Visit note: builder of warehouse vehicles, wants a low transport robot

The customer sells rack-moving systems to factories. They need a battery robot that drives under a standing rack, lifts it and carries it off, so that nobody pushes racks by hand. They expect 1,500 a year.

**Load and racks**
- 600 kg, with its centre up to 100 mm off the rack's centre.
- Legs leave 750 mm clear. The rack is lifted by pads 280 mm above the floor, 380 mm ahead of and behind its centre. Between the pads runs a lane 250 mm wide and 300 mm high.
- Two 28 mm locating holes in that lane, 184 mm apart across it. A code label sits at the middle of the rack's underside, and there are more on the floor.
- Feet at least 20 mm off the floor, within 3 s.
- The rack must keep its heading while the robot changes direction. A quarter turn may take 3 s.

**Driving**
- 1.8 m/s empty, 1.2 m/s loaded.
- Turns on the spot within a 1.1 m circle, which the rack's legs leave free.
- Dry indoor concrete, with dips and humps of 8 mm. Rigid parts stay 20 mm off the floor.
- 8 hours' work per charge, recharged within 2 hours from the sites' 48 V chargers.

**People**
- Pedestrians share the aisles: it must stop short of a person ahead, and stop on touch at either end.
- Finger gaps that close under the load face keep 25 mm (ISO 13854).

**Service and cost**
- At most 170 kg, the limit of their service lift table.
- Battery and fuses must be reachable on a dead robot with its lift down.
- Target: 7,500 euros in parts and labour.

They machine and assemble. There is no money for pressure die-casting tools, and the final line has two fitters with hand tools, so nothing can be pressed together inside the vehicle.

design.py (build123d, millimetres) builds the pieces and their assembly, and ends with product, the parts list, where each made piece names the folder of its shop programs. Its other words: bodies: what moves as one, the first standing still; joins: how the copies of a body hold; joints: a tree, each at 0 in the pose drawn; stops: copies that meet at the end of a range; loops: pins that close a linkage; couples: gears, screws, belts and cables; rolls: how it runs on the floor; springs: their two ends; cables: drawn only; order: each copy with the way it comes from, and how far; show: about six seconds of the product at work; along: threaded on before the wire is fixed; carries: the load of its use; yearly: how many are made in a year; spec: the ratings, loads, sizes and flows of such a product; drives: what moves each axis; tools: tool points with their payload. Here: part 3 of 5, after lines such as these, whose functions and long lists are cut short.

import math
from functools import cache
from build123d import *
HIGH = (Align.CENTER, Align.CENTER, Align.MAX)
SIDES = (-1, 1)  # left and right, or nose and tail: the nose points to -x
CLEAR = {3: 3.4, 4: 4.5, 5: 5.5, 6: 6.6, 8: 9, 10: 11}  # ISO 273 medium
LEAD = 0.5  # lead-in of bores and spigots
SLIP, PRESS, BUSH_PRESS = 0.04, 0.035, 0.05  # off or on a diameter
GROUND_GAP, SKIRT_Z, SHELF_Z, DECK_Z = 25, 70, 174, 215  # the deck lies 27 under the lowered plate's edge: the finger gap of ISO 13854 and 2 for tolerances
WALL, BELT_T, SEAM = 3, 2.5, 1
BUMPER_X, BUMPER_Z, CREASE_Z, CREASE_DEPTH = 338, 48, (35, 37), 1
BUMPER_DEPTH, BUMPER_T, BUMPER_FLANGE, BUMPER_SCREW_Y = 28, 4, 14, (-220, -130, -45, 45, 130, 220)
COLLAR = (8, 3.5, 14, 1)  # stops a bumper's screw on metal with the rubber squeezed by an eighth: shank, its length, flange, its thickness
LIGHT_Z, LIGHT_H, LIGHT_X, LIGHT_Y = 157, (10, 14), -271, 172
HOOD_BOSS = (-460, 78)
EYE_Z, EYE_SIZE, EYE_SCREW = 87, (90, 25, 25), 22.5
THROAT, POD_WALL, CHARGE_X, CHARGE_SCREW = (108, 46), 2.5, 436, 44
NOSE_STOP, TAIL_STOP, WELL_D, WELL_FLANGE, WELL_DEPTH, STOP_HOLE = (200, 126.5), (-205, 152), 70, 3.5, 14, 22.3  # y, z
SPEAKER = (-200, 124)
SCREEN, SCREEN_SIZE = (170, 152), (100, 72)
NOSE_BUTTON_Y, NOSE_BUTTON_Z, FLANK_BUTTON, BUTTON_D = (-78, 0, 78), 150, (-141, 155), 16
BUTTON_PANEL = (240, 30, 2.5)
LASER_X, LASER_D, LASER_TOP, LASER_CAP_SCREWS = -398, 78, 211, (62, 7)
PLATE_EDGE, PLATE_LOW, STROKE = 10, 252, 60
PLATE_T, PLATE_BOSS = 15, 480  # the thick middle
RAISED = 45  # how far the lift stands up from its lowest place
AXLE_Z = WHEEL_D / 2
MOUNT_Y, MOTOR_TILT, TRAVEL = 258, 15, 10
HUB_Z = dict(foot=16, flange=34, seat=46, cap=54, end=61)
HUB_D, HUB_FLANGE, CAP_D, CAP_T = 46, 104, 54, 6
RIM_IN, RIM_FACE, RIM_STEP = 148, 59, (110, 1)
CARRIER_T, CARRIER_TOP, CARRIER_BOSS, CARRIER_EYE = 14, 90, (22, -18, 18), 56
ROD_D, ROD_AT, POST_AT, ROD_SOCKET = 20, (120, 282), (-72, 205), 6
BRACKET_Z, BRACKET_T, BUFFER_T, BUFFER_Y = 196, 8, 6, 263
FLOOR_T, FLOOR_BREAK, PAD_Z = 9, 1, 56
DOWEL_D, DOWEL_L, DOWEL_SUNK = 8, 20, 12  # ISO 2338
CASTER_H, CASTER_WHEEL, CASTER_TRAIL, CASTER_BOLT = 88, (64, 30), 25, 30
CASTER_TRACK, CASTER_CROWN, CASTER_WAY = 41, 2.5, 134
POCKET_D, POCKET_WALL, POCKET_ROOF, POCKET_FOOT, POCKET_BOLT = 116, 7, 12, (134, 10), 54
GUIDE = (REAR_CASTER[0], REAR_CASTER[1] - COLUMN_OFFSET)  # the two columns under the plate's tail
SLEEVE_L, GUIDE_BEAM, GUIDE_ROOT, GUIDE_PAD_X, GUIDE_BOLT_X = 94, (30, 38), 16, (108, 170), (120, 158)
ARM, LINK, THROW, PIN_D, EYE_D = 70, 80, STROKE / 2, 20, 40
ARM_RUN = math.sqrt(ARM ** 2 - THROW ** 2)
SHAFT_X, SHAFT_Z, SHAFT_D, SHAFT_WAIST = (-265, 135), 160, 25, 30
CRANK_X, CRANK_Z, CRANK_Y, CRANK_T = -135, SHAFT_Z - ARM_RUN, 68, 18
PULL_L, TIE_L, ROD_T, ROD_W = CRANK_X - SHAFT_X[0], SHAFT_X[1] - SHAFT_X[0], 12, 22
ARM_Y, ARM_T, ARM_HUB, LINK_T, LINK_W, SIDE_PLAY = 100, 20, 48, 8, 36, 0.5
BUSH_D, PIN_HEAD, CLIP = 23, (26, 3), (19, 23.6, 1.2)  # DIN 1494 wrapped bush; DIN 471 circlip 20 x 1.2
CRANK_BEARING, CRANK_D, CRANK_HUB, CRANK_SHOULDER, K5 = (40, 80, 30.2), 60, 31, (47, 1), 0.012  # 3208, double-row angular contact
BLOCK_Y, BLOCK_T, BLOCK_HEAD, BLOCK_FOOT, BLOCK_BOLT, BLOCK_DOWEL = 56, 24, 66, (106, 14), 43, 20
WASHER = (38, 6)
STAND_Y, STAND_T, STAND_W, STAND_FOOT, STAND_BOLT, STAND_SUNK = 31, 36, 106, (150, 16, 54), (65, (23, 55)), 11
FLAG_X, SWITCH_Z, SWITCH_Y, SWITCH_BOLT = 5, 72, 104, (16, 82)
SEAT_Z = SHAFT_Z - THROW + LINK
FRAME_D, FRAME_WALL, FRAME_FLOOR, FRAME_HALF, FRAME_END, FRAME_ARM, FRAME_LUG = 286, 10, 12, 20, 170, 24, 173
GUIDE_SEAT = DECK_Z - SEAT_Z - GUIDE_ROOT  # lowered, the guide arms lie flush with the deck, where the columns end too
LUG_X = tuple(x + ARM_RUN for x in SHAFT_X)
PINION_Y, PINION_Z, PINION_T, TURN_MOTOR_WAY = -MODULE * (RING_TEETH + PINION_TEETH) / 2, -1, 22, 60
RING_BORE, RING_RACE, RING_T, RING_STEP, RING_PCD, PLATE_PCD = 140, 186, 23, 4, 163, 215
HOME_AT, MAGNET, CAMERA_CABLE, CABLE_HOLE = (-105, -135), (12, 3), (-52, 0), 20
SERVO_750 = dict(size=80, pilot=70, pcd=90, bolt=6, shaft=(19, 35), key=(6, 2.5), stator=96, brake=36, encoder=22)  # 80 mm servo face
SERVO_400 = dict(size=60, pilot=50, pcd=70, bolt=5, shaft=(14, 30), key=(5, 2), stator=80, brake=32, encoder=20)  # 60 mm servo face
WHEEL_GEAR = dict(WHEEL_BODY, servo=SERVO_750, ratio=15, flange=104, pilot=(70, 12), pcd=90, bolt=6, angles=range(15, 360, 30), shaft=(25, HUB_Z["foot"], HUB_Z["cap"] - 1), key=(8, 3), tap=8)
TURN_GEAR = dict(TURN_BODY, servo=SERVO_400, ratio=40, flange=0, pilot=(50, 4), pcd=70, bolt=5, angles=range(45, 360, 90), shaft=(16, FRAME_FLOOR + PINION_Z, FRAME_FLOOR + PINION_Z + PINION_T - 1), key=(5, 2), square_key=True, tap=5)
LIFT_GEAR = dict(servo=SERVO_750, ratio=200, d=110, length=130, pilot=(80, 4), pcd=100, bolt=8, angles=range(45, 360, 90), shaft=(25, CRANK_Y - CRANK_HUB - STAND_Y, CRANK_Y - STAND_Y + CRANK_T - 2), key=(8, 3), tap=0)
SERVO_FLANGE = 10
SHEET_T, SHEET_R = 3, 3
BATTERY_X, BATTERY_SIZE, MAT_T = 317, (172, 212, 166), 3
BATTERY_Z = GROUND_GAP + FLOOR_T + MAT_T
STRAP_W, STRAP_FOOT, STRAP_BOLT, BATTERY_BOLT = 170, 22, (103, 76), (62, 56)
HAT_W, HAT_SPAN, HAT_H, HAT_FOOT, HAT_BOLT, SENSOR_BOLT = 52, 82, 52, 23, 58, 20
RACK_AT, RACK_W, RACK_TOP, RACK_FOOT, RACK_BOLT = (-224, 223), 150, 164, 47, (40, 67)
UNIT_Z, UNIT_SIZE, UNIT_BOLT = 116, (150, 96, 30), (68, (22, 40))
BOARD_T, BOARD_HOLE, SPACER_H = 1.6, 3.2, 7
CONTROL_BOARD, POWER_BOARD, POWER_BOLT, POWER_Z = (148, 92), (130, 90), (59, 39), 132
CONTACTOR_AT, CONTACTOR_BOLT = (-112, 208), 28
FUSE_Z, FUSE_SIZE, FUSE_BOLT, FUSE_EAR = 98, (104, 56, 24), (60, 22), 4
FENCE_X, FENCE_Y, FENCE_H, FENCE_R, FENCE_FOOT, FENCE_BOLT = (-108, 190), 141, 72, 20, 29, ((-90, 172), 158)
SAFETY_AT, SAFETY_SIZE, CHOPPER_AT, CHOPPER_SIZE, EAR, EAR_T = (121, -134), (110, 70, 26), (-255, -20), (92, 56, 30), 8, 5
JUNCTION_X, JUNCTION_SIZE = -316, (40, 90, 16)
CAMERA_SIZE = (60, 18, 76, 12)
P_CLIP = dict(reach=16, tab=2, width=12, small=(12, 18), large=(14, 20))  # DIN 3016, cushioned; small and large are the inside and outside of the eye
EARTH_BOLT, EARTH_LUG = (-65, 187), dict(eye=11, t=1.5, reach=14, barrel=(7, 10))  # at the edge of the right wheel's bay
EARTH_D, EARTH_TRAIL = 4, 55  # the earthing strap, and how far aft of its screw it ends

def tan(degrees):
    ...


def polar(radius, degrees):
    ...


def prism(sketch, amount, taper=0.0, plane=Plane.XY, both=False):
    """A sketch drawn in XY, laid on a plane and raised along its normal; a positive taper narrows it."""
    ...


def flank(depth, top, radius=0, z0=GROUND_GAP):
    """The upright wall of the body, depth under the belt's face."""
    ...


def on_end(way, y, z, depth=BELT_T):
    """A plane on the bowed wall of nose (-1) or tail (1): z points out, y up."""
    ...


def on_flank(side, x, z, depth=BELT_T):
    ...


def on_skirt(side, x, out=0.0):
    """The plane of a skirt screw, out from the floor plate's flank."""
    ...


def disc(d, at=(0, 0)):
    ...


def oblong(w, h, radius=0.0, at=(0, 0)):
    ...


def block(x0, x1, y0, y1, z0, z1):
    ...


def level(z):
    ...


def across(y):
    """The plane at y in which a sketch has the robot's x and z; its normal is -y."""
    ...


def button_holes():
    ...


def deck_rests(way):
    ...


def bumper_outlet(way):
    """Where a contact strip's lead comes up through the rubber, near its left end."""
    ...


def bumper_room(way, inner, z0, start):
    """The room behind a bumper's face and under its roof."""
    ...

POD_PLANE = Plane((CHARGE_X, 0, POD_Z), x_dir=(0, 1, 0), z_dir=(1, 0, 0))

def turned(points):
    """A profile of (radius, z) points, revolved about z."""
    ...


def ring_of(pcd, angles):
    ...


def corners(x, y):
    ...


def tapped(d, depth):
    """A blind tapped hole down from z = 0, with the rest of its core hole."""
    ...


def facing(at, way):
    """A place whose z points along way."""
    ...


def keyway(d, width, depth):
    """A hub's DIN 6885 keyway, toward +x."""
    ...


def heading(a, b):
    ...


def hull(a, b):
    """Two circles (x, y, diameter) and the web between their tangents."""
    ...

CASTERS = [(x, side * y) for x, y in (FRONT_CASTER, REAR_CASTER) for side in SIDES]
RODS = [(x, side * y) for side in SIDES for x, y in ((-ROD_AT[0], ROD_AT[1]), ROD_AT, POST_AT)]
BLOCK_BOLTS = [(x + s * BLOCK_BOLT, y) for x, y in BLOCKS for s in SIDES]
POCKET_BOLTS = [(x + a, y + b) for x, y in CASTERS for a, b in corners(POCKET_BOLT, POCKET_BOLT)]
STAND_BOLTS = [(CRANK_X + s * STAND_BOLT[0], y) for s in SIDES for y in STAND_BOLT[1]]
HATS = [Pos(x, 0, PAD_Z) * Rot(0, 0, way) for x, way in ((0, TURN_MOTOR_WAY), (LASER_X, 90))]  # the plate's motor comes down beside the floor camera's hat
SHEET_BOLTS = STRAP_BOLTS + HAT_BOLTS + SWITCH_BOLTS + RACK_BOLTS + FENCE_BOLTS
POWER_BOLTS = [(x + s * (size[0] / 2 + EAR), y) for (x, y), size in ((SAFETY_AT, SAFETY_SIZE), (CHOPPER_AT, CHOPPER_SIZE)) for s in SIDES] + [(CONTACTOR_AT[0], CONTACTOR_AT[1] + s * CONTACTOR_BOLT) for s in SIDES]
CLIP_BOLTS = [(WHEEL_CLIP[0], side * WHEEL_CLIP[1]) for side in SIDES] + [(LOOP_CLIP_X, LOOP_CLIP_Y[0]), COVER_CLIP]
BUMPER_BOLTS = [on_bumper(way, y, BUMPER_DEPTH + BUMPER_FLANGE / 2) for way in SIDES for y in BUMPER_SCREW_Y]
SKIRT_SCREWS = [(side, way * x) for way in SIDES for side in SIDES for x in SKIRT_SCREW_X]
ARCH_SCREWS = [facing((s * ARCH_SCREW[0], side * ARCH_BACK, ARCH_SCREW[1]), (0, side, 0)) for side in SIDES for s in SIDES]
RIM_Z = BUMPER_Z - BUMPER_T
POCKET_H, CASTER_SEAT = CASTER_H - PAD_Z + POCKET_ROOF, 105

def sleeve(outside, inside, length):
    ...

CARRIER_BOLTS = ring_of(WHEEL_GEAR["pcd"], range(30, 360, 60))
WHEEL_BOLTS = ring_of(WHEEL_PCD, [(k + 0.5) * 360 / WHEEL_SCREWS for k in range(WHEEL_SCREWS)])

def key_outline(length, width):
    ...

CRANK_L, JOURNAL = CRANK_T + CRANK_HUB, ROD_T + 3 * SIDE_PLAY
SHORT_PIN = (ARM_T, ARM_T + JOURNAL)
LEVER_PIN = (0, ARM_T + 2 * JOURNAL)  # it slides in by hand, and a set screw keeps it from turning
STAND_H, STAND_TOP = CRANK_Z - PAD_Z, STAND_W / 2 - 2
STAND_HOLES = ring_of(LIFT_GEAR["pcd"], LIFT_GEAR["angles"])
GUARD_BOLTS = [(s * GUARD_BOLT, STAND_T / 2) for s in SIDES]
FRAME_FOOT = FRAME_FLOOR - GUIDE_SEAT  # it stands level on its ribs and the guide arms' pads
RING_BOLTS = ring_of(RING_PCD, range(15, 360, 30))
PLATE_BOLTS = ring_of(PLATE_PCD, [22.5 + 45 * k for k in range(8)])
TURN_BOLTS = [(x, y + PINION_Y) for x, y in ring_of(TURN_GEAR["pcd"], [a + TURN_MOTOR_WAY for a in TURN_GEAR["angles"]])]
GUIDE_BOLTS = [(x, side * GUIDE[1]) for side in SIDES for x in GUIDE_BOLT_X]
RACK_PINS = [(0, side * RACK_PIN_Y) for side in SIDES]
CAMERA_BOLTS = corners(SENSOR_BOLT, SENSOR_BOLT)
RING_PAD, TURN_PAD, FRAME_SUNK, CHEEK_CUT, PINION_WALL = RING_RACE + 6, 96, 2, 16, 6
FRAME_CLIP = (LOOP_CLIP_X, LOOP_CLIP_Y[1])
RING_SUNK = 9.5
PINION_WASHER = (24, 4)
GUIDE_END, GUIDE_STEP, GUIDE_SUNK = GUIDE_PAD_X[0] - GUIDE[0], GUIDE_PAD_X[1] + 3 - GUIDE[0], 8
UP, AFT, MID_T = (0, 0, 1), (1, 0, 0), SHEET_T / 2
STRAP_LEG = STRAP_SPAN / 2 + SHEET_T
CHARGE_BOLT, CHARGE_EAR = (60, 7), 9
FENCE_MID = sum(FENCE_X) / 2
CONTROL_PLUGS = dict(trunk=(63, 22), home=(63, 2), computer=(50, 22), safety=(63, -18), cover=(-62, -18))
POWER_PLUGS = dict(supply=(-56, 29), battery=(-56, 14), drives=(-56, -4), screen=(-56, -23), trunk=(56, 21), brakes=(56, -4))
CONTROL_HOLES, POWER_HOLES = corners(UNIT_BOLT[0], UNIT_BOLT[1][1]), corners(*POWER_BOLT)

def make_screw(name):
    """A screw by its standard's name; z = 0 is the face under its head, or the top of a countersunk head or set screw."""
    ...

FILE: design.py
def make_dowel():
    r, edge = DOWEL_D / 2, DOWEL_D / 10
    return turned([(0, 0), (r - edge, 0), (r, edge), (r, DOWEL_L - edge), (r - edge, DOWEL_L), (0, DOWEL_L)])


def make_magnet():
    return prism(disc(MAGNET[0]), MAGNET[1])


def flanged(shank, length, flange, t, bore):
    """A bush with its flange on top; z = 0 is the shank's end."""
    return turned([(bore / 2, 0), (shank / 2, 0), (shank / 2, length), (flange / 2, length), (flange / 2, length + t), (bore / 2, length + t)])


def make_bumper_collar():
    return flanged(*COLLAR, 5.3)


def make_cable_bush():
    return flanged(CABLE_HOLE + 0.04, FRAME_FLOOR, CABLE_HOLE + 4, 1.5, CABLE_HOLE - 4)


def p_clip(d, outside):
    """The screw is at the origin, and the cable runs along y."""
    reach, r, half = P_CLIP["reach"], outside / 2, P_CLIP["width"] / 2
    with BuildPart() as part:
        with BuildSketch(Plane.XZ):
            add([disc(2 * r, (reach, r)), oblong(reach + half, P_CLIP["tab"], at=((reach - half) / 2, P_CLIP["tab"] / 2))])
            add(disc(d, (reach, r)), mode=Mode.SUBTRACT)
        extrude(amount=half, both=True)
        Hole(5.3 / 2)
    return part.part


def make_earthing_lug():
    """All the treads insulate: a strap hangs from this lug, trails on the floor and drains the chassis's static charge. The screw is at the origin."""
    (outside, length), t, reach = EARTH_LUG["barrel"], EARTH_LUG["t"], EARTH_LUG["reach"]
    with BuildPart() as part:
        add(prism(hull((0, 0, EARTH_LUG["eye"]), (reach, 0, outside)), t))
        Hole(5.3 / 2)
        with Locations((reach, 0, t)):
            Cylinder(outside / 2, length + t, align=HIGH)
            Hole(EARTH_D / 2)
    return part.part


# ---------------------------------------------------------------- Bought servo motors and reducers
def servo_bolts(m):
    return ring_of(m["pcd"], range(45, 360, 90))


def servo_section(m):
    """Square, with a channel down each corner for the screws."""
    with BuildSketch() as shape:
        Rectangle(m["size"], m["size"])
        add([oblong(m["size"], m["size"], m["bolt"] - 1, (x + math.copysign(m["size"] / 2 - m["bolt"], x), y + math.copysign(m["size"] / 2 - m["bolt"], y))) for x, y in servo_bolts(m)], mode=Mode.SUBTRACT)
    return shape.sketch


def servo_stator(m):
    """z = 0 is the flange's face, and the shaft points along +z."""
    with BuildPart() as part:
        add([prism(oblong(m["size"], m["size"], 5), -SERVO_FLANGE), prism(servo_section(m), -m["stator"]), prism(disc(m["pilot"] - SLIP), 3)])
        add(prism(disc(0.55 * m["size"]), 12 - m["stator"], plane=level(-12)), mode=Mode.SUBTRACT)
        Hole(m["shaft"][0] / 2 + 0.52, 20)
        with Locations(*servo_bolts(m)):
            Hole(CLEAR[m["bolt"]] / 2, SERVO_FLANGE)
    return part.part


def servo_rotor(m):
    r, drum, back = m["shaft"][0] / 2, 0.275 * m["size"] - 0.5, -m["stator"] - m["brake"]
    disc_z = -m["stator"] - m["brake"] / 2
    with BuildPart() as part:
        add(turned([(0, m["shaft"][1]), (r - LEAD, m["shaft"][1]), (r, m["shaft"][1] - LEAD), (r, 2), (r + 0.5, 2), (r + 0.5, -12.05), (r + 4, -12.05), (r + 4, -20), (drum, -20), (drum, 8 - m["stator"]),
                    (r, 8 - m["stator"]), (r, disc_z + 2), (drum, disc_z + 2), (drum, disc_z - 2), (r, disc_z - 2), (r, back + 1), (4, back + 1), (4, back - 12), (0, back - 12)]))
        add(prism(key_outline(m["shaft"][1] - 10, m["key"][0] - 0.02), m["key"][1] + 2, plane=Plane((r - 2, 0, m["shaft"][1] / 2 + 3), x_dir=(0, 1, 0), z_dir=AFT)))
    return part.part


def servo_brake(m):
    with BuildPart() as part:
        add(prism(servo_section(m), -m["brake"], plane=level(-m["stator"])))
        add(prism(oblong(18, 22, 3, (m["size"] / 2 + 8, 0)), 8 - m["brake"], plane=level(-m["stator"] - 4)))
        add(prism(disc(0.55 * m["size"]), 4.1, plane=level(-m["stator"] - m["brake"] / 2 - 2.05)), mode=Mode.SUBTRACT)
        Hole(m["shaft"][0] / 2 + 0.02, 200)
    return part.part

def servo_encoder(m):
    top, r = -m["stator"] - m["brake"], 0.4 * m["size"]
    return turned([(4.02, top), (r, top), (r, top - m["encoder"] + 3), (r - 3, top - m["encoder"]), (0, top - m["encoder"]), (0, top - 13), (4.02, top - 13)])


def journal(g):
    return g["shaft"][0] / 2 + 4


def output_back(g):
    return 8 - g["length"] if "drop" in g else -g["length"] / 2


def reducer_output(g):
    """The output shaft with its key on +x; z = 0 is the reducer's mounting face."""
    (d, shoulder, end), j, r = g["shaft"], journal(g), (g["shaft"][0] - SLIP) / 2
    key = oblong(g["key"][0] - 0.02, end - shoulder - 2) if g.get("square_key") else key_outline(end - shoulder - 3, g["key"][0] - 0.02)
    with BuildPart() as part:
        add(turned([(0, end), (r - LEAD, end), (r, end - LEAD), (r, shoulder), (j, shoulder), (j, -8), (j + 6, -8), (j + 6, -20), (j, -20), (j, output_back(g)), (0, output_back(g))]))
        add(prism(key, g["key"][1] + 2, plane=Plane((d / 2 - 2, 0, (shoulder + end) / 2), x_dir=(0, 1, 0), z_dir=AFT)))
        if g["tap"]:
            add(tapped(g["tap"], 2.2 * g["tap"]).moved(Pos(0, 0, end)), mode=Mode.SUBTRACT)
    return part.part


def input_length(g):
    return g["reach"] - journal(g) - 0.5 if "drop" in g else g["length"] / 2 - 0.5


def reducer_input(g):
    """The keyed hub and first pinion; z = 0 is the motor's flange."""
    (d, long), (wide, high), end = g["servo"]["shaft"], g["servo"]["key"], input_length(g)
    r = d / 2 + 4
    with BuildPart() as part:
        add(turned([(d / 2, 6), (r, 6), (r, 12), (r + 5, 12), (r + 5, 24), (r, 24), (r, end - 6), (r - 5, end), (0, end), (0, long + 1), (d / 2, long + 1)]))
        add(prism(keyway(d, wide, high + 0.2), long), mode=Mode.SUBTRACT)
    return part.part


def motor_seat(g):
    """Where a reducer takes its motor."""
    return Plane((g["reach"], 0, -g["drop"]), x_dir=UP, z_dir=(-1, 0, 0)).location if "drop" in g else Pos(0, 0, -g["length"])


def reducer_threads(g):
    m, seat = g["servo"], motor_seat(g)
    holes = [(g["bolt"], Vector(x, y, 0), Vector(x, y, -2 * g["bolt"] - 2)) for x, y in ring_of(g["pcd"], g["angles"])]
    holes += [(m["bolt"], (seat * Pos(x, y, 0)).position, (seat * Pos(x, y, 14)).position) for x, y in servo_bolts(m)]
    return holes


def reducer_case(g):
    m, j, seat = g["servo"], journal(g) + 0.02, motor_seat(g)
    size, hub = m["size"], m["shaft"][0] / 2 + 4.02
    with BuildPart() as part:
        add([prism(disc(g["pilot"][0] - SLIP), g["pilot"][1]), prism(oblong(size, size, 5), 18).moved(seat)])
        if "drop" in g:
            add(prism(disc(g["flange"]) if g["flange"] else oblong(size + 2, size + 2, 4), -15))
            (side, long, corner), (across_stages, stages) = g["head"], g["stages"]
            add([prism(oblong(side, side, corner), long, plane=level(-g["length"])), prism(disc(g["neck"]), g["reach"]).moved(seat)])
            add(prism(disc(across_stages), stages).moved(seat if g["planets_first"] else Pos(0, 0, -stages)))
        else:
            add([prism(disc(g["d"]), 17 - g["length"])])
        add(turned([(0, 20), (j, 20), (j, -7.95), (j + 6, -7.95), (j + 6, -20.05), (j, -20.05), (j, output_back(g) - 0.05), (0, output_back(g) - 0.05)]), mode=Mode.SUBTRACT)
        way_in = [(0, 0), (m["pilot"] / 2, 0), (m["pilot"] / 2, 4), (hub, 4), (hub, 11.95), (hub + 5, 11.95), (hub + 5, 24.05), (hub, 24.05), (hub, input_length(g) + 4), (0, input_length(g) + 4)]
        add(turned(way_in).moved(seat), mode=Mode.SUBTRACT)
        add([prism(disc(d), (b - a).length, plane=Plane(a, z_dir=b - a)) for d, a, b in reducer_threads(g)], mode=Mode.SUBTRACT)
    return part.part


# ---------------------------------------------------------------- Bought electrics
def with_holes(shape, d, places, depth):
    with BuildPart() as part:
        add(shape)
        with Locations(*places):
            Hole(d / 2, depth)
    return part.part


BATTERY_SOCKETS = dict(plus=(-1, 54, 75), minus=(-1, 54, 47), data=(1, -66, 124), charge_plus=(-1, 65, 128), charge_minus=(-1, 65, 108))  # side, x, z


def make_battery():
    long, wide, high = BATTERY_SIZE
    with BuildPart() as part:
        add(prism(oblong(long, wide, 6), high))
        chamfer(part.edges().group_by(Axis.Z)[-1], 2.5)
        add([block(-50, 50, side * 80, side * 98, high - 14, high) for side in SIDES], mode=Mode.SUBTRACT)
        add([prism(disc(18, (x, z)), -side * 10, plane=across(side * wide / 2)) for side, x, z in BATTERY_SOCKETS.values()])
        with Locations(*[(x, y, high) for x, y in corners(*BATTERY_BOLT)]):
            Hole(5 / 2, 12)
    return part.part


def socket_rows(columns, **rows):
    """Sockets by name; each row is its y and its names from left to right."""
    return {name: (x, y) for y, *names in rows.values() for x, name in zip(columns, names)}


COMPUTER_SOCKETS = socket_rows(range(-45, 46, 30), upper=(30, "mobile", "control", "rack_camera", "wifi"), lower=(4, "laser", "depth", "floor_camera", "service"))
DRIVE_SOCKETS = socket_rows(range(-48, 49, 24), upper=(30, "minus_in", "plus_in", "safety", "plus_on", "minus_on"), lower=(4, "bus_in", "motor_a", "encoders", "motor_b", "bus_on"))
ANTENNAS, SOCKET_H = [COMPUTER_SOCKETS["mobile"], COMPUTER_SOCKETS["wifi"]], 8


def unit_case(fins, sockets):
    """A case with two ears and keyed sockets."""
    wide, high, deep = UNIT_SIZE
    with BuildPart() as part:
        add([prism(oblong(wide, high, 3), SHEET_T), prism(oblong(wide - 26, high, 3), deep)])
        add([prism(oblong(18, 14, 2, at), SOCKET_H, plane=level(deep)) for at in sockets.values()])
        with BuildSketch(level(deep)):
            with Locations((0, -29)):
                with GridLocations(108 / fins, 0, fins, 1):
                    Rectangle(60 / fins, 40)
        extrude(amount=-8, mode=Mode.SUBTRACT)
        with Locations(*[at for rise in UNIT_BOLT[1] for at in corners(UNIT_BOLT[0], rise)]):
            Hole(CLEAR[3] / 2, SHEET_T)
    return part.part


def make_servo_drive():
    return unit_case(12, DRIVE_SOCKETS)


def make_computer():
    return with_holes(unit_case(18, COMPUTER_SOCKETS), 6, [(*at, UNIT_SIZE[2] + SOCKET_H) for at in ANTENNAS], 7)


def make_antenna():
    return turned([(0, -6), (3, -6), (3, 0), (5, 0), (5, 14), (3.5, 58), (2, 60), (0, 60)])


CONTACTOR_STUD = (11, 68)  # from the middle, top


def make_contactor():
    with BuildPart() as part:
        add([prism(oblong(30, 2 * CONTACTOR_BOLT + 14, 8), EAR_T), prism(disc(42), CONTACTOR_STUD[1] - 10), block(-28, 0, -7, 7, 16, 28)])
        add([prism(disc(13, (0, s * CONTACTOR_STUD[0])), CONTACTOR_STUD[1]) for s in SIDES])
        with Locations(*[(0, s * CONTACTOR_BOLT) for s in SIDES]):
            Hole(CLEAR[5] / 2, 6)
    return part.part


FUSE_TERMINALS, FUSE_TERMINAL_Z = dict(plus_in=(-1, 14), minus_in=(-1, -14), main=(1, 14), aux=(1, 0), minus=(1, -14)), 14  # end, y


def make_fuse():
    """The pack's leads enter its left end, and only fused ones leave its right."""
    wide, high, deep = FUSE_SIZE
    with BuildPart() as part:
        add([prism(oblong(wide, high, 4), deep), prism(oblong(2 * FUSE_BOLT[0] + 12, high, 4), FUSE_EAR)])
        chamfer(part.edges().group_by(Axis.Z)[-1], 2)
        with Locations(*corners(*FUSE_BOLT)):
            Hole(CLEAR[3] / 2, FUSE_EAR + 1)
    return part.part


SAFETY_SOCKETS = socket_rows(range(-42, 43, 21), inner=(22, "low_end", "high_end", "encoders", "contactor", "brakes"), middle=(0, "laser", "fields", "lift_drive", "wheel_drive", "tail_stop"),
                             outer=(-22, "front_strip", "control", "cover", "service", "rear_strip"))
CHOPPER_SOCKETS = dict(plus=(-30, 14), minus=(-8, 14))
JUNCTION_INLETS = dict(zip(("middle_nose", "left_nose", "speaker", "left_light", "left_flank", "depth", "right_nose", "stop", "right_light", "right_flank"), [(end, 7 * k) for end in SIDES for k in range(-2, 3)]))  # end, x
JUNCTION_OUTLETS = dict(control=(-8, 22), safety=(-8, 0), depth=(-8, -22))


def eared_case(size, sockets):
    """A case that is screwed to the floor plate by an ear at each end."""
    long, wide, high = size
    with BuildPart() as part:
        add([prism(oblong(long, wide, 3), high), prism(oblong(long + 4 * EAR, 2 * EAR, 4), EAR_T)])
        add([prism(oblong(16, 12, 2, at), SOCKET_H, plane=level(high)) for at in sockets.values()])
        with Locations(*[(s * (long / 2 + EAR), 0) for s in SIDES]):
            Hole(CLEAR[5] / 2, EAR_T + 1)
    return part.part


def make_safety_controller():
    return eared_case(SAFETY_SIZE, SAFETY_SOCKETS)


def make_brake_chopper():
    return eared_case(CHOPPER_SIZE, CHOPPER_SOCKETS)


def make_cover_junction():
    """The front cover's leads enter its ends, and three plugs below part it from the chassis."""
    long, wide, high = JUNCTION_SIZE
    with BuildPart() as part:
        add(prism(oblong(long, wide, 3), -high))
        add([prism(oblong(20, 14, 2, at), -SOCKET_H, plane=level(-high)) for at in JUNCTION_OUTLETS.values()])
    return part.part


CHARGE_DEEP, CHARGE_CONTACTS = CHARGE_X - BATTERY_X - STRAP_LEG, [(side * 18, 0) for side in SIDES]


def make_charge_block():
    """z = 0 is its face, which looks aft."""
    with BuildPart() as part:
        add([prism(oblong(104, 42, 4), -CHARGE_DEEP), prism(oblong(2 * CHARGE_BOLT[0] + 12, 26, 4), CHARGE_EAR, plane=level(-CHARGE_DEEP))])
        with Locations(*CHARGE_CONTACTS):
            add(make_charge_contact(), mode=Mode.SUBTRACT)
        with Locations(*[(s * CHARGE_SCREW, 0) for s in SIDES]):
            Hole(2, 10)
        with Locations(*[(x, y, -CHARGE_DEEP) for x, y in corners(*CHARGE_BOLT)]):
            Hole(CLEAR[3] / 2, CHARGE_EAR + 1)
    return part.part


def make_charge_contact():
    with BuildPart() as part:
        add([prism(oblong(26, 24, 3), 6, plane=level(-4)), prism(oblong(30, 28, 3), -3, plane=level(-4))])
    return part.part


LASER_Z = PAD_Z + HAT_H
LASER_BODY = (62, 76, SHELF_Z - WALL - 2 - LASER_Z)
LASER_SOCKETS = dict(data=18, safety=0, fields=-18)  # x on its left side


def make_laser():
    neck, top, r = LASER_BODY[2], LASER_TOP - LASER_Z, LASER_D / 2
    with BuildPart() as part:
        add([prism(oblong(*LASER_BODY[:2], 8), neck), *[block(x - 8, x + 8, 0, -LASER_BODY[1] / 2 - 8, 22, 38) for x in LASER_SOCKETS.values()]])
        add(turned([(0, neck), (31, neck), (31, neck + 8), (r - 2, top - 9), (r, top - 9), (r, top - 2), (r - 3, top), (0, top)]))
        with Locations(*[(x, y, top - 2) for x, y in ring_of(LASER_CAP_SCREWS[0], range(45, 360, 90))]):
            add(sleeve(LASER_CAP_SCREWS[1], LASER_CAP_SCREWS[1] - 2, 2), mode=Mode.SUBTRACT)  # round the sunk heads of the cap's screws
        with Locations(*CAMERA_BOLTS):
            Hole(2, 10)
    return part.part


def make_camera():
    """A code reader inside its ring light."""
    side, deep, ring, high = CAMERA_SIZE
    with BuildPart() as part:
        add([prism(oblong(side, side, 5), deep), block(-side / 2 - 5, 0, -7, 7, 4, 16)])
        top = deep + high
        add(turned([(0, deep), (ring / 2, deep), (ring / 2, top), (ring / 2 - 4, top), (14, deep + 4), (9, deep + 4), (9, top - 2), (7, top - 2), (7, top - 4), (0, top - 3)]))
        with Locations(*CAMERA_BOLTS):
            Hole(2, 10)
    return part.part


def make_depth_camera():
    wide, high, deep = EYE_SIZE
    with BuildPart() as part:
        with BuildSketch():
            SlotOverall(wide, high)
        extrude(amount=deep)
        with BuildSketch(level(deep)):
            SlotOverall(wide - 12, high - 10)
        extrude(amount=-2, mode=Mode.SUBTRACT)
        Cylinder(5, 8, align=HIGH)
        with Locations(*[(s * EYE_SCREW, 0) for s in SIDES]):
            Hole(1.5, 7)
    return part.part


def make_depth_window():
    with BuildPart() as part:
        with BuildSketch():
            SlotOverall(EYE_SIZE[0] - 12.1, EYE_SIZE[1] - 10.1)
        extrude(amount=1.5)
        with Locations(*[(x, 0, 1.5) for x in (-26, 0, 26)]):
            Hole(5, 0.6)
    return part.part


SWITCH_L = 45


def make_inductive_switch():
    """z = 0 is the sensing face."""
    return turned([(0, 0), (5.5, 0), (6, -0.5), (6, 7 - SWITCH_L), (4.5, 7 - SWITCH_L), (4.5, -SWITCH_L), (0, -SWITCH_L)])


BUTTON_L, STOP_L = 10, 30


def make_button():
    r = BUTTON_D / 2
    return turned([(0, 1.2), (r - 2, 1.2), (r - 2, 1.8), (r, 1.8), (r + 1, 0.8), (r + 1, 0), (r, 0), (r, -BUTTON_L), (0, -BUTTON_L)])


def make_stop_body():
    """Fits a 22.3 mm panel hole (IEC 60947-5-1); z = 0 lies on the panel."""
    return turned([(6, 4), (16, 4), (17, 3), (17, 0), (11, 0), (11, -14), (10, -14), (10, -STOP_L), (0, -STOP_L), (0, -6), (6, -6)])


def make_stop_head():
    return turned([(0, -1), (5.98, -1), (5.98, 9), (14, 9), (14.5, 10), (14.5, 15), (12, 17.5), (6, 19), (0, 19.4)])


SCREEN_DEEP, SCREEN_BOLT = 22, 30


def tail_wall(depth):
    return on_end(1, *SCREEN).to_local_coords(flank(BELT_T + depth, DECK_Z))


def make_screen():
    wide, high = SCREEN_SIZE
    with BuildPart() as part:
        add(prism(oblong(wide, high, 5), -5, plane=level(2.5)))
        add(tail_wall(0), mode=Mode.SUBTRACT)
        add(prism(oblong(wide - 11, high - 10, 3), -SCREEN_DEEP - 1, plane=level(1)))
        add(prism(oblong(wide - 18, high - 18, 1), -0.6, plane=level(2.5)), mode=Mode.SUBTRACT)
        with Locations(*[(s * SCREEN_BOLT, 0, -SCREEN_DEEP) for s in SIDES]):
            Hole(1.5, 8)
    return part.part


def make_screen_clamp():
    with BuildPart() as part:
        add(prism(oblong(SCREEN_SIZE[0], 16), SCREEN_DEEP + 2, plane=level(-SCREEN_DEEP - 2)))
        add(prism(oblong(SCREEN_SIZE[0] - 6, 20), SCREEN_DEEP, plane=level(-SCREEN_DEEP)), mode=Mode.SUBTRACT)
        add(tail_wall(WALL), mode=Mode.INTERSECT)
        with Locations(*[(s * SCREEN_BOLT, 0, -SCREEN_DEEP) for s in SIDES]):
            Hole(CLEAR[3] / 2, 3)
    return part.part


def make_speaker():
    return turned([(0, -3), (16, -0.5), (16, 0), (20, 0), (20, -6), (12, -9), (12, -16), (0, -16)])


def led_strip(side):
    with BuildPart() as part:
        add(flank(BELT_T + WALL, DECK_Z))
        add(flank(BELT_T + WALL + 2, DECK_Z + 1, z0=GROUND_GAP - 1), mode=Mode.SUBTRACT)
        add(block(-500, LIGHT_X - 6, side * (LIGHT_Y + 4), side * 400, LIGHT_Z - 4, LIGHT_Z + 4), mode=Mode.INTERSECT)
    return part.part


def contact_strip(way):
    """A hollow rubber edge that fills the room between the bumper's face and the floor plate: it trips in 2 mm, and gives 14 more."""
    return bumper_room(way, BUMPER_DEPTH, GROUND_GAP + 1, BUMPER_X + BUMPER_T + 1)


# ---------------------------------------------------------------- Where everything stands
def flatwise(x, y, z, angle):
    """A flat piece of the linkage: its +x lies at angle in the robot's side view, its thickness runs from y toward -y."""
    ax, az = polar(1, angle)
    return Plane((x, y, z), x_dir=(ax, 0, az), z_dir=(0, -1, 0)).location


def outward(side, x, y, z, angle=None):
    """z points out of that side; y is up, or else x lies at angle in the side view."""
    ax, az = (-side, 0) if angle is None else polar(1, angle)
    return Plane((x, side * y, z), x_dir=(ax, 0, az), z_dir=(0, side, 0)).location


def arm_angle(raised):
    angle = 0
    for _ in range(30):
        angle = math.asin((raised - THROW + LINK - math.sqrt(LINK ** 2 - (ARM * math.cos(angle) - ARM_RUN) ** 2)) / ARM)
    return math.degrees(angle)


def on(place, points, z=0):
    return [place * Pos(x, y, z) for x, y in points]


FLIP = Rot(180, 0, 0)
ARM_ANGLE = arm_angle(RAISED)
TIPS = [(x + polar(ARM, ARM_ANGLE)[0], SHAFT_Z + polar(ARM, ARM_ANGLE)[1]) for x in SHAFT_X]
LEVERS = [(x + polar(ARM, ARM_ANGLE - 90)[0], SHAFT_Z + polar(ARM, ARM_ANGLE - 90)[1]) for x in SHAFT_X]
LUGS = [(x, SEAT_Z + RAISED) for x in LUG_X]
SPAN = math.dist(LEVERS[0], (CRANK_X, CRANK_Z))
CRANK_ANGLE = heading((CRANK_X, CRANK_Z), LEVERS[0]) % 360 + math.degrees(math.acos((SPAN ** 2 + THROW ** 2 - PULL_L ** 2) / (2 * SPAN * THROW)))
CRANK_PIN = (CRANK_X + polar(THROW, CRANK_ANGLE)[0], CRANK_Z + polar(THROW, CRANK_ANGLE)[1])
PULL_Y, TIE_Y = ARM_Y - 2 * SIDE_PLAY, ARM_Y + ARM_T + 2 * SIDE_PLAY + ROD_T  # their outer faces
LINK_Y = ARM_Y + ARM_T + SIDE_PLAY + LINK_T
CORNERS = [(end, side) for end in (0, 1) for side in SIDES]  # front left, front right, rear left, rear right

FRAME = Pos(0, 0, SEAT_Z + RAISED)
PLATE = Pos(0, 0, PLATE_LOW - PLATE_T + RAISED)
POCKETS = [Pos(x, y, PAD_Z) * Rot(0, 0, 180 * (y > 0)) for x, y in CASTERS]
SWIVELS = [Pos(x, y, CASTER_H) for x, y in CASTERS]
ROLLERS = [facing((x + CASTER_TRAIL, y + side * CASTER_TRACK / 2, CASTER_WHEEL[0] / 2), (0, 1, 0)) for x, y in CASTERS for side in SIDES]
CARRIERS = [outward(side, 0, MOUNT_Y, AXLE_Z) for side in SIDES]
AXLES = [outward(side, 0, MOUNT_Y, AXLE_Z, MOTOR_TILT) for side in SIDES]
SPRUNG = [(way * ROD_AT[0], side * ROD_AT[1]) for side in SIDES for way in SIDES]
SHAFTS = [flatwise(x, 0, SHAFT_Z, ARM_ANGLE) for x in SHAFT_X]
PEDESTALS = [outward(side, SHAFT_X[end], BLOCK_Y, SHAFT_Z) for end, side in CORNERS]
LINK_ENDS = [outward(side, point[end][0], LINK_Y, point[end][1]) for point in (TIPS, LUGS) for end, side in CORNERS]
STAND = outward(1, CRANK_X, STAND_Y, CRANK_Z)
CRANK = flatwise(CRANK_X, CRANK_Y + CRANK_T, CRANK_Z, CRANK_ANGLE)
CRANK_SEAT = STAND * Pos(0, 0, STAND_T - CRANK_BEARING[2])
GUARD = Pos(CRANK_X, STAND_Y, CRANK_Z + STAND_TOP)
TURNER, PINION = (FRAME * Pos(0, PINION_Y, -FRAME_FLOOR) * Rot(0, 0, way) for way in (TURN_MOTOR_WAY, 90))
WHEEL_MOTORS = [axle * motor_seat(WHEEL_GEAR) for axle in AXLES]
LIFT_MOTOR = STAND * motor_seat(LIFT_GEAR) * Rot(0, 0, 90)
TURN_MOTOR = TURNER * motor_seat(TURN_GEAR)
BIG_MOTORS = WHEEL_MOTORS + [LIFT_MOTOR]
GUIDES = [FRAME * Pos(GUIDE[0], side * GUIDE[1], GUIDE_SEAT + GUIDE_ROOT) * FLIP for side in SIDES]
BELL_CRANKS = [flatwise(x, ARM_Y + ARM_T, SHAFT_Z, ARM_ANGLE) for x in SHAFT_X]
LEVER_HEAD, SHORT_HEAD = outward(1, LEVERS[0][0], TIE_Y + SIDE_PLAY, LEVERS[0][1], 90), BELL_CRANKS[1] * Pos(0, -ARM, ARM_T)
ROD_CLIPS = [place * Pos(0, 0, -grip - CLIP[2]) for place, grip in ((LEVER_HEAD, LEVER_PIN[1]), (SHORT_HEAD, SHORT_PIN[1]), (CRANK * Pos(THROW, 0), JOURNAL))]
CAMERAS = [HATS[0] * Pos(0, 0, HAT_H - SHEET_T) * Rot(0, 0, -90) * FLIP, FRAME]
LASER = Pos(LASER_X, 0, LASER_Z)
BATTERY = Pos(BATTERY_X, 0, BATTERY_Z)
RACKS = [Pos(RACK_AT[0], side * RACK_AT[1], PAD_Z) for side in SIDES]
FORE = [Plane((RACK_AT[0], side * RACK_AT[1], UNIT_Z), x_dir=(0, -1, 0), z_dir=(-1, 0, 0)).location for side in SIDES]
BACK = [Plane((RACK_AT[0] + SHEET_T, side * RACK_AT[1], UNIT_Z), x_dir=(0, 1, 0), z_dir=AFT).location for side in SIDES]
WHEEL_DRIVE, LIFT_DRIVE = BACK[1], FORE[1]
STRAP_FACE = Plane((BATTERY_X - STRAP_LEG, 0, POWER_Z), x_dir=(0, -1, 0), z_dir=(-1, 0, 0)).location
P_CLIPS = [Pos(*at, PAD_Z) * Rot(0, 0, turn) for at, turn in zip(CLIP_BOLTS, (90, -90, 0, 0))] + [FRAME * Pos(*FRAME_CLIP, -FRAME_FOOT) * FLIP]
EARTH = Pos(*EARTH_BOLT, PAD_Z)
FUSE = Plane((BATTERY_X + STRAP_LEG, 0, FUSE_Z), x_dir=(0, 1, 0), z_dir=AFT).location
CONTACTOR, SAFETY, CHOPPER = Pos(*CONTACTOR_AT, PAD_Z), Pos(*SAFETY_AT, PAD_Z), Pos(*CHOPPER_AT, PAD_Z)
FENCE = Pos(FENCE_MID, FENCE_Y, PAD_Z) * Rot(0, 0, 90)
JUNCTION = Pos(JUNCTION_X, 0, DECK_Z - WALL)
SWITCHES = [outward(1, FLAG_X + s * THROW, TIE_Y - ROD_T - 2, SWITCH_Z) for s in SIDES] + [FRAME * Pos(*HOME_AT, 22)]
EYE, PANEL, GRILLE, POD = on_end(-1, 0, EYE_Z).location, on_end(1, *SCREEN).location, on_end(-1, *SPEAKER, BELT_T + WALL + 0.27).location, POD_PLANE.location
WELL = on_end(1, *TAIL_STOP).location
STOPS = [on_end(-1, *NOSE_STOP).location, WELL * Pos(0, 0, -WELL_DEPTH)]
NOSE_BUTTONS, FLANK_BUTTONS = [plane.location for plane, _ in button_holes()], [on_flank(side, *FLANK_BUTTON).location for side in SIDES]
BUTTONS = [place * Pos(0, 0, BUTTON_PANEL[2]) for place in NOSE_BUTTONS] + FLANK_BUTTONS

# Screws: the standard's name and each one's place. Those in metal threads go in with medium thread locker.
SCREWS = {
    "Block screw": ("ISO4762 M10x30", [Pos(*at, PAD_Z + BLOCK_FOOT[1] - 1) for at in BLOCK_BOLTS]),
    "Stand screw": ("ISO4762 M8x30", [Pos(*at, PAD_Z + STAND_FOOT[1] - 1.5) for at in STAND_BOLTS]),
    "Pocket screw": ("ISO4762 M8x25", [Pos(*at, PAD_Z + POCKET_FOOT[1]) for at in POCKET_BOLTS]),
    "Caster screw": ("ISO10642 M8x20", [p for pocket in POCKETS for p in on(pocket, corners(CASTER_BOLT, CASTER_BOLT), POCKET_H)]),
    "Column screw": ("ISO10642 M8x25", [Pos(GUIDE[0], side * GUIDE[1], CASTER_H) * FLIP for side in SIDES]),
    "Rod screw": ("ISO10642 M8x40", [Pos(*at, GROUND_GAP) * FLIP for at in RODS]),
    "Top bracket screw": ("ISO7380 M10x55", [Pos(*at, BRACKET_Z + BRACKET_T) for at in RODS]),
    "Carrier screw": ("ISO4762 M6x20", [p for carrier in CARRIERS for p in on(carrier, CARRIER_BOLTS, CARRIER_T - 4)]),
    "Motor screw": ("ISO4762 M6x20", [p * FLIP for motor in BIG_MOTORS for p in on(motor, servo_bolts(SERVO_750), -SERVO_FLANGE)]),
    "Plate motor screw": ("ISO4762 M5x20", [p * FLIP for p in on(TURN_MOTOR, servo_bolts(SERVO_400), -SERVO_FLANGE)]),
    "Hub screw": ("ISO10642 M8x20", [axle * Pos(0, 0, HUB_Z["cap"] + CAP_T) for axle in AXLES]),
    "Wheel screw": ("ISO4762 M6x16", [p for axle in AXLES for p in on(axle, WHEEL_BOLTS, RIM_FACE - 6)]),
    "Shaft screw": ("ISO10642 M8x20", [outward(side, SHAFT_X[end], ARM_Y + ARM_T + WASHER[1], SHAFT_Z) for end, side in CORNERS]),
    "Lift reducer screw": ("ISO4762 M8x40", on(STAND, STAND_HOLES, STAND_T - STAND_SUNK)),
    "Crank screw": ("ISO4026 M6x10", [CRANK * Pos(-LIFT_GEAR["shaft"][0] / 2 - LIFT_GEAR["key"][1] - 10, 0, CRANK_T / 2) * Rot(0, -90, 0)]),
    "Lever screw": ("ISO4026 M6x10", [BELL_CRANKS[0] * Pos(-(PIN_D - SLIP) / 2 - 10, -ARM, ARM_T / 2) * Rot(0, -90, 0)]),
    "Guard screw": ("ISO7380 M5x10", on(GUARD, GUARD_BOLTS, SHEET_T)),
    "Plate reducer screw": ("ISO10642 M5x20", on(FRAME, TURN_BOLTS, -FRAME_SUNK)),
    "Pinion screw": ("ISO10642 M5x12", [FRAME * Pos(0, PINION_Y, PINION_Z + PINION_T + PINION_WASHER[1])]),
    "Ring screw": ("ISO4762 M8x25", on(FRAME, RING_BOLTS, RING_T - RING_SUNK)),
    "Guide screw": ("ISO4762 M8x20", on(FRAME, GUIDE_BOLTS, GUIDE_SEAT + GUIDE_ROOT - GUIDE_SUNK)),
    "Plate screw": ("ISO10642 M8x30", on(PLATE, PLATE_BOLTS, PLATE_T)),
    "Rack pin screw": ("ISO10642 M8x25", [p * FLIP for p in on(PLATE, RACK_PINS)]),
    "Rack camera screw": ("ISO7380 M4x20", [p * FLIP for p in on(FRAME, CAMERA_BOLTS, -FRAME_FLOOR)]),
    "Floor camera screw": ("ISO7380 M4x10", on(HATS[0], CAMERA_BOLTS, HAT_H)),
    "Laser screw": ("ISO7380 M4x10", [p * FLIP for p in on(HATS[1], CAMERA_BOLTS, HAT_H - SHEET_T)]),
    "Bracket screw": ("ISO4762 M6x16", [Pos(*at, PAD_Z + SHEET_T) for at in SHEET_BOLTS]),
    "Battery screw": ("ISO7380 M5x12", on(BATTERY, corners(*BATTERY_BOLT), BATTERY_SIZE[2] + SHEET_T)),
    "Power part screw": ("ISO4762 M5x16", [Pos(*at, PAD_Z + EAR_T) for at in POWER_BOLTS]),
    "Fuse screw": ("ISO4762 M3x8", on(FUSE, corners(*FUSE_BOLT), FUSE_EAR)),
    "Unit screw": ("ISO4762 M3x6", [p for place, k in ((FORE[0], 0), (FORE[1], 0), (BACK[1], 1)) for p in on(place, corners(UNIT_BOLT[0], UNIT_BOLT[1][k]), SHEET_T)]),
    "Board screw": ("ISO4762 M3x12", on(BACK[0], CONTROL_HOLES, SPACER_H + BOARD_T) + on(STRAP_FACE, POWER_HOLES, SPACER_H + BOARD_T)),
    "Charge block screw": ("ISO4762 M3x12", on(POD, corners(*CHARGE_BOLT), CHARGE_EAR - CHARGE_DEEP)),
    "P-clip screw": ("ISO7380 M5x10", [place * Pos(0, 0, P_CLIP["tab"]) for place in P_CLIPS]),
    "Earthing screw": ("ISO7380 M5x10", [EARTH * Pos(0, 0, EARTH_LUG["t"])]),
    "Pod screw": ("ISO7380 M4x10", on(POD, [(s * CHARGE_SCREW, 0) for s in SIDES], POD_WALL)),

    "Bumper screw": ("ISO7380 M5x12", [Pos(*at, RIM_Z + COLLAR[1] + COLLAR[3]) for at in BUMPER_BOLTS]),
    "Skirt screw": ("ISO7380 M5x12", [on_skirt(side, x, WALL).location for side, x in SKIRT_SCREWS]),
    "Deck screw": ("ISO7380 M5x10", [Pos(x, y, z + WALL) for x, y, z in deck_rests(-1)]),
    "Arch screw": ("ISO7380 M4x10", [place * Pos(0, 0, WALL) for place in ARCH_SCREWS]),
    "Hood screw": ("TAPPING 4.2x13", [Pos(HOOD_BOSS[0], side * HOOD_BOSS[1], SKIRT_Z - WALL) * FLIP for side in SIDES]),
    "Depth camera screw": ("ISO4762 M3x8", [p * FLIP for p in on(EYE, [(s * EYE_SCREW, 0) for s in SIDES], -WALL - 0.42)]),
    "Screen screw": ("ISO4762 M3x8", [p * FLIP for p in on(PANEL, [(s * SCREEN_BOLT, 0) for s in SIDES], -SCREEN_DEEP - 2)]),
}


def screws(name):
    return each(make_screw(SCREWS[name][0]), SCREWS[name][1])


def each(piece, places):
    return [place * piece for place in places]


# ---------------------------------------------------------------- Wiring
PLUG_H, BEND = 7, 3  # a plug's height on its board; a bend's radius in cable diameters


def port(place, x=0, y=0, z=0):
    return (place * Pos(x, y, z)).position


def battery_port(name):
    side, x, z = BATTERY_SOCKETS[name]
    return port(BATTERY, x, side * (BATTERY_SIZE[1] / 2 + 10), z)


def safety_port(name):
    return port(SAFETY, *SAFETY_SOCKETS[name], SAFETY_SIZE[2] + SOCKET_H)


def chopper_port(name):
    return port(CHOPPER, *CHOPPER_SOCKETS[name], CHOPPER_SIZE[2] + SOCKET_H)


def laser_port(name):
    return port(LASER, LASER_SOCKETS[name], -LASER_BODY[1] / 2 - 8, 30)


def junction_inlet(name):
    end, x = JUNCTION_INLETS[name]
    return port(JUNCTION, x, end * JUNCTION_SIZE[1] / 2, -JUNCTION_SIZE[2] / 2)


def junction_outlet(name):
    return port(JUNCTION, *JUNCTION_OUTLETS[name], -JUNCTION_SIZE[2] - SOCKET_H)


def computer_port(name):
    return port(FORE[0], *COMPUTER_SOCKETS[name], UNIT_SIZE[2] + SOCKET_H)


def drive_port(drive, name):
    return port(drive, *DRIVE_SOCKETS[name], UNIT_SIZE[2] + SOCKET_H)


def control_port(name):
    return port(BACK[0], *CONTROL_PLUGS[name], SPACER_H + BOARD_T + PLUG_H)


def power_port(name):
    return port(STRAP_FACE, *POWER_PLUGS[name], SPACER_H + BOARD_T + PLUG_H)


def motor_port(place, m, back=False):
    """At the front or the back of the socket on a motor's brake."""
    return port(place, m["size"] / 2 + 10, 0, -m["stator"] - (m["brake"] - 4 if back else 4))


def fuse_port(name):
    end, y = FUSE_TERMINALS[name]
    return port(FUSE, end * FUSE_SIZE[0] / 2, y, FUSE_TERMINAL_Z)


def contactor_port(side):
    return port(CONTACTOR, 0, side * CONTACTOR_STUD[0], CONTACTOR_STUD[1])


def camera_port(place):
    return port(place, -CAMERA_SIZE[0] / 2 - 5, 0, 10)


def light_port(side):
    return on_flank(side, LIGHT_X - 12, LIGHT_Z, BELT_T + WALL + 2).origin


def strip_port(way):
    return Vector(*bumper_outlet(way), BUMPER_Z - BUMPER_T)


def tied(body, d, *corners):
    """The stretch of a cable that is tied to one body: straight from corner to corner, round at each."""
    points = [Vector(c) for c in corners]
    ways = [(b - a).normalized() for a, b in zip(points, points[1:])]
    stations = [(points[0], ways[0])]
    for corner, before, after in zip(points[1:], ways, ways[1:]):
        reach = BEND * d * tan(before.get_angle(after) / 2)
        for at, way in ((corner - before * reach, before), (corner + after * reach, after)):
            if (at - stations[-1][0]).dot(way) > 1 and (points[-1] - at).length > 1:
                stations.append((at, way))
    return [[body, list(at), list(way)] for at, way in stations + [(points[-1], ways[-1])]]


def cable(d, colour, *corners, loop=()):
    """loop: the body and the corners of a moving end, from which a free U-turn leads to the first corner on the chassis."""
    moving = tied(loop[0], d, *loop[1:]) if loop else []
    return {"d": d, "finish": f"{colour} rubber", "through": moving + tied("chassis", d, *corners)}


# The runs on the right side follow the fence. All keep about 3 from sheet steel and 4 from what moves.
# Each cable: diameter, colour, one plug, its corners, the other plug. P-clips hold the moving loops and the front cover's; the ties along the fixed runs and inside the cover are left out
CABLES = [
    cable(8, "red", battery_port("plus"), (371, -141, 112), (423, -141, 112), fuse_port("plus_in")),  # pack to fuse block, plus
    cable(8, "black", battery_port("minus"), (371, -141, 84), (423, -141, 84), fuse_port("minus_in")),  # pack to fuse block, minus
    cable(8, "red", fuse_port("main"), (423, 111, 112), (226, 111, 120), (219, 151, 120), (-90, 151, 139), (-112, 197, 160), contactor_port(-1)),  # fuse block to contactor
    cable(8, "red", contactor_port(1), (-112, 219, 150), (-178, 199, 146), drive_port(WHEEL_DRIVE, "plus_in")),  # contactor to wheel drive
    cable(8, "black", fuse_port("minus"), (423, 111, 84), (218, 111, 84), (213, 135, 102), (199, 152, 102), (-115, 151, 111), (-175, 175, 146), drive_port(WHEEL_DRIVE, "minus_in")),  # fuse block to wheel drive, minus
    cable(6, "red", drive_port(WHEEL_DRIVE, "plus_on"), (-164, 247, 146), (-164, 304, 165), (-281, 304, 165), (-281, 247, 146), drive_port(LIFT_DRIVE, "plus_in")),  # on to the lift drive, plus
    cable(6, "black", drive_port(WHEEL_DRIVE, "minus_on"), (-164, 271, 146), (-164, 308, 146), (-281, 308, 146), (-281, 271, 146), drive_port(LIFT_DRIVE, "minus_in")),  # on to the lift drive, minus
    cable(5, "red", drive_port(LIFT_DRIVE, "plus_on"), (-266, 199, 146), (-303, 199, 162), (-303, 61, 162), (-285, -6, 101), chopper_port("plus")),  # brake chopper, plus
    cable(5, "black", drive_port(LIFT_DRIVE, "minus_on"), (-304, 175, 146), (-304, 59, 146), (-263, -6, 103), chopper_port("minus")),  # brake chopper, minus
    cable(6, "red", port(POD, -52, 8, -9), (427, -135, 163), (382, -135, 165), battery_port("charge_plus")),  # charging contacts to pack, plus
    cable(6, "black", port(POD, -52, -8, -9), (427, -135, 147), (382, -135, 145), battery_port("charge_minus")),  # charging contacts to pack, minus
    cable(12, "orange", (258, 266, 65), (195, 266, 65), (195, 173, 68), (132, 168, 68), (-94, 168, 68), (-154, 197, 120), (-180, 199, 120), drive_port(WHEEL_DRIVE, "motor_a"), loop=("right suspension", motor_port(WHEEL_MOTORS[1], SERVO_750, True), (261, 266, 160))),  # right wheel motor
    cable(12, "orange", (258, -266, 65), (194, -266, 65), (214, 115, 74), (215, 157, 74), (-141, 154, 73), (-141, 247, 120), drive_port(WHEEL_DRIVE, "motor_b"), loop=("left suspension", motor_port(WHEEL_MOTORS[0], SERVO_750, True), (261, -266, 160))),  # left wheel motor
    cable(8, "orange", (-47, -76, 66), (-47, -46, 66), (-52, -19, 67), (-87, -7, 59), (-87, 35, 40), (-107, 152, 40), (-211, 156, 173), (-284, 162, 164), (-287, 247, 120), drive_port(LIFT_DRIVE, "motor_a"), loop=("lift", motor_port(TURN_MOTOR, SERVO_400, True), (98, 26, 188), (50, 53, 188), (-47, 10, 222), (-47, -56, 222))),  # plate motor
    cable(12, "orange", motor_port(LIFT_MOTOR, SERVO_750), (-135, -152, 144), (-171, -79, 149), (-194, 44, 126), (-318, 44, 126), (-318, 199, 126), (-278, 199, 120), drive_port(LIFT_DRIVE, "motor_b")),  # lift motor
    cable(5, "blue", (-54, -76, 66), (-54, -44, 66), (-89, -44, 66), (-89, -88, 45), (-181, -113, 45), (-263, -162, 131), (-281, -238, 146), computer_port("rack_camera"), loop=("lift", camera_port(CAMERAS[1]), (-52, 0, 265), (-54, 0, 222), (-54, -56, 222))),  # rack camera
    cable(3, "grey", (-52, -76, 71), (-52, -40, 71), (-121, -40, 39), (-188, -40, 39), (-188, -160, 118), control_port("home"), loop=("lift", port(SWITCHES[2], z=-SWITCH_L), (-105, -135, 220), (-76, -106, 220), (-76, -22, 209), (-56, -22, 209), (-52, -36, 217), (-52, -56, 217))),  # home switch
    cable(7, "black", fuse_port("aux"), (423, 111, 98), (218, 111, 97), (218, 71, 115), (188, 71, 129), (188, 56, 161), power_port("supply")),  # fuse block to power board
    cable(4, "grey", battery_port("data"), (251, 140, 161), (224, 96, 108), (186, 56, 146), power_port("battery")),  # the pack's CAN and on/off pair
    cable(6, "grey", power_port("trunk"), (172, -56, 153), (172, -103, 94), (60, -103, 94), (60, -153, 61), (-71, -152, 61), (-107, -152, 52), (-183, -139, 52), (-183, -160, 138), control_port("trunk")),  # trunk between the boards
    cable(5, "grey", power_port("drives"), (194, 56, 128), (194, 56, 94), (205, 154, 94), (-115, 150, 94), (-115, 175, 120), drive_port(WHEEL_DRIVE, "bus_in")),  # 24 V, CAN and precharge to the wheel drive
    cable(5, "grey", drive_port(WHEEL_DRIVE, "bus_on"), (-167, 271, 120), (-167, 308, 120), (-278, 308, 120), (-278, 271, 120), drive_port(LIFT_DRIVE, "bus_in")),  # 24 V and CAN on to the lift drive
    cable(4, "grey", control_port("computer"), (-193, -173, 138), (-193, -173, 169), (-275, -173, 169), (-275, -208, 146), computer_port("control")),  # computer
    cable(5, "grey", safety_port("control"), (100, -156, 106), (62, -156, 106), (62, -158, 64), (-97, -158, 64), (-97, -128, 52), (-190, -128, 52), (-190, -160, 98), control_port("safety")),  # safety controller's supply, reset and report
    cable(5, "grey", power_port("brakes"), (179, -56, 128), (179, -95, 106), (163, -112, 106), safety_port("brakes")),  # brakes' rail to the safety controller's contacts
    cable(5, "yellow", safety_port("wheel_drive"), (142, -134, 111), (208, -84, 84), (208, 150, 84), (-75, 150, 84), (-177, 223, 146), drive_port(WHEEL_DRIVE, "safety")),  # wheel drive's safe torque off and brake supply
    cable(5, "yellow", safety_port("lift_drive"), (121, -134, 114), (196, -147, 81), (194, 132, 82), (200, 144, 134), (-125, 144, 134), (-198, 180, 172), (-270, 180, 167), (-282, 223, 146), drive_port(LIFT_DRIVE, "safety")),  # lift drive's safe torque off and brake supply
    cable(5, "yellow", drive_port(WHEEL_DRIVE, "encoders"), (-146, 223, 120), (-94, 151, 120), (212, 151, 109), (212, 151, 62), (192, -78, 72), (121, -112, 116), safety_port("encoders")),  # both wheel encoders to the speed monitor
    cable(4, "yellow", laser_port("safety"), (-398, -56, 138), (-295, -86, 79), (-118, -86, 43), (-75, -80, 59), (79, -80, 59), (79, -101, 103), (79, -134, 103), safety_port("laser")),  # laser scanner's two safe outputs
    cable(4, "yellow", safety_port("fields"), (100, -134, 103), (77, -134, 103), (46, -145, 61), (-78, -145, 61), (-78, -97, 53), (-176, -97, 53), (-416, -70, 138), laser_port("fields")),  # laser scanner's field selection
    cable(3, "yellow", port(SWITCHES[0], z=-SWITCH_L), (-25, 64, 72), (78, 64, 59), (78, -95, 59), (71, -95, 100), (79, -112, 100), safety_port("low_end")),  # low end switch
    cable(3, "yellow", port(SWITCHES[1], z=-SWITCH_L), (35, 71, 72), (96, -14, 60), (100, -112, 104), safety_port("high_end")),  # high end switch
    cable(4, "yellow", strip_port(-1), (-350, -303, 60), (-166, -303, 60), (-166, -235, 60), (-88, -235, 60), (-88, -171, 60), (60, -171, 60), (60, -171, 103), (79, -156, 103), safety_port("front_strip")),  # front contact strip
    cable(4, "yellow", strip_port(1), (350, -301, 55), (231, -189, 93), (163, -156, 104), safety_port("rear_strip")),  # rear contact strip
    cable(4, "yellow", safety_port("contactor"), (142, -112, 106), (200, -55, 85), (207, 157, 90), (-159, 185, 69), (-158, 208, 78), port(CONTACTOR, -28, 0, 22)),  # contactor's coil and mirror contact
    cable(5, "blue", laser_port("data"), (-380, -51, 138), (-298, -178, 120), computer_port("laser")),  # laser scanner's data
    cable(5, "blue", camera_port(CAMERAS[0]), (-62, 33, 95), (-95, -117, 53), (-163, -117, 53), (-267, -159, 102), (-280, -238, 120), computer_port("floor_camera")),  # floor camera
    cable(4, "yellow", port(STOPS[1], z=-STOP_L), (360, -188, 151), (360, -225, 151), (305, -225, 151), (305, -225, 104), (395, -225, 104), (395, -195, 104), (163, -134, 104), safety_port("tail_stop")),  # tail stop button, with its service loop
    cable(4, "grey", port(PANEL, 0, -20, -SCREEN_DEEP), (380, 159, 131), (380, 225, 131), (305, 225, 131), (305, 225, 104), (395, 225, 104), (395, 111, 104), (225, 111, 109), (186, 56, 109), power_port("screen")),  # touchscreen, with its service loop
    cable(7, "grey", junction_outlet("control"), (-324, 22, 162), (-346, 120, 162), (-346, 120, 63), (-338, -40, 63), (-338, -107, 63), (-190, -150, 67), (-182, -285, 98), control_port("cover")),  # front cover's lights, speaker and buttons, with their service loop
    cable(4, "yellow", junction_outlet("safety"), (-324, 0, 154), (-343, 112, 154), (-343, 112, 70), (-335, -40, 68), (-335, -88, 68), (-236, -93, 68), (-105, -115, 39), (-105, -163, 65), (46, -165, 65), (79, -165, 100), (121, -156, 103), safety_port("cover")),  # nose stop button's and brake release button's service loop
    cable(4, "blue", junction_outlet("depth"), (-324, -22, 149), (-349, 112, 149), (-349, 112, 70), (-341, -40, 68), (-341, -129, 68), (-280, -129, 95), (-280, -208, 120), computer_port("depth")),  # depth camera's service loop
    cable(4, "yellow", port(STOPS[0], z=-STOP_L), (-385, 189, 126), (-385, 189, 166), (-316, 120, 166), (-316, 120, 204), junction_inlet("stop")),  # nose stop button
    cable(4, "blue", port(EYE, z=-8), (-432, 0, 87), (-432, 58, 165), (-344, 58, 165), (-330, 58, 204), junction_inlet("depth")),  # depth camera
    cable(3, "grey", port(BUTTONS[0], z=-BUTTON_L), (-439, -77, 150), (-339, -56, 170), (-323, -56, 204), junction_inlet("left_nose")),  # left nose button
    cable(3, "grey", port(BUTTONS[1], z=-BUTTON_L), (-433, -1, 150), (-433, -48, 167), (-343, -51, 167), (-330, -56, 204), junction_inlet("middle_nose")),  # middle nose button, reset
    cable(3, "grey", port(BUTTONS[2], z=-BUTTON_L), (-439, 77, 150), (-339, 77, 170), (-323, 77, 204), junction_inlet("right_nose")),  # right nose button
    cable(3, "yellow", port(BUTTONS[3], z=-BUTTON_L), (-141, -296, 155), (-145, -296, 171), (-302, -130, 204), junction_inlet("left_flank")),  # left flank button, brake release
    cable(3, "grey", port(BUTTONS[4], z=-BUTTON_L), (-141, 296, 155), (-145, 296, 171), (-302, 130, 204), junction_inlet("right_flank")),  # right flank button, on and off
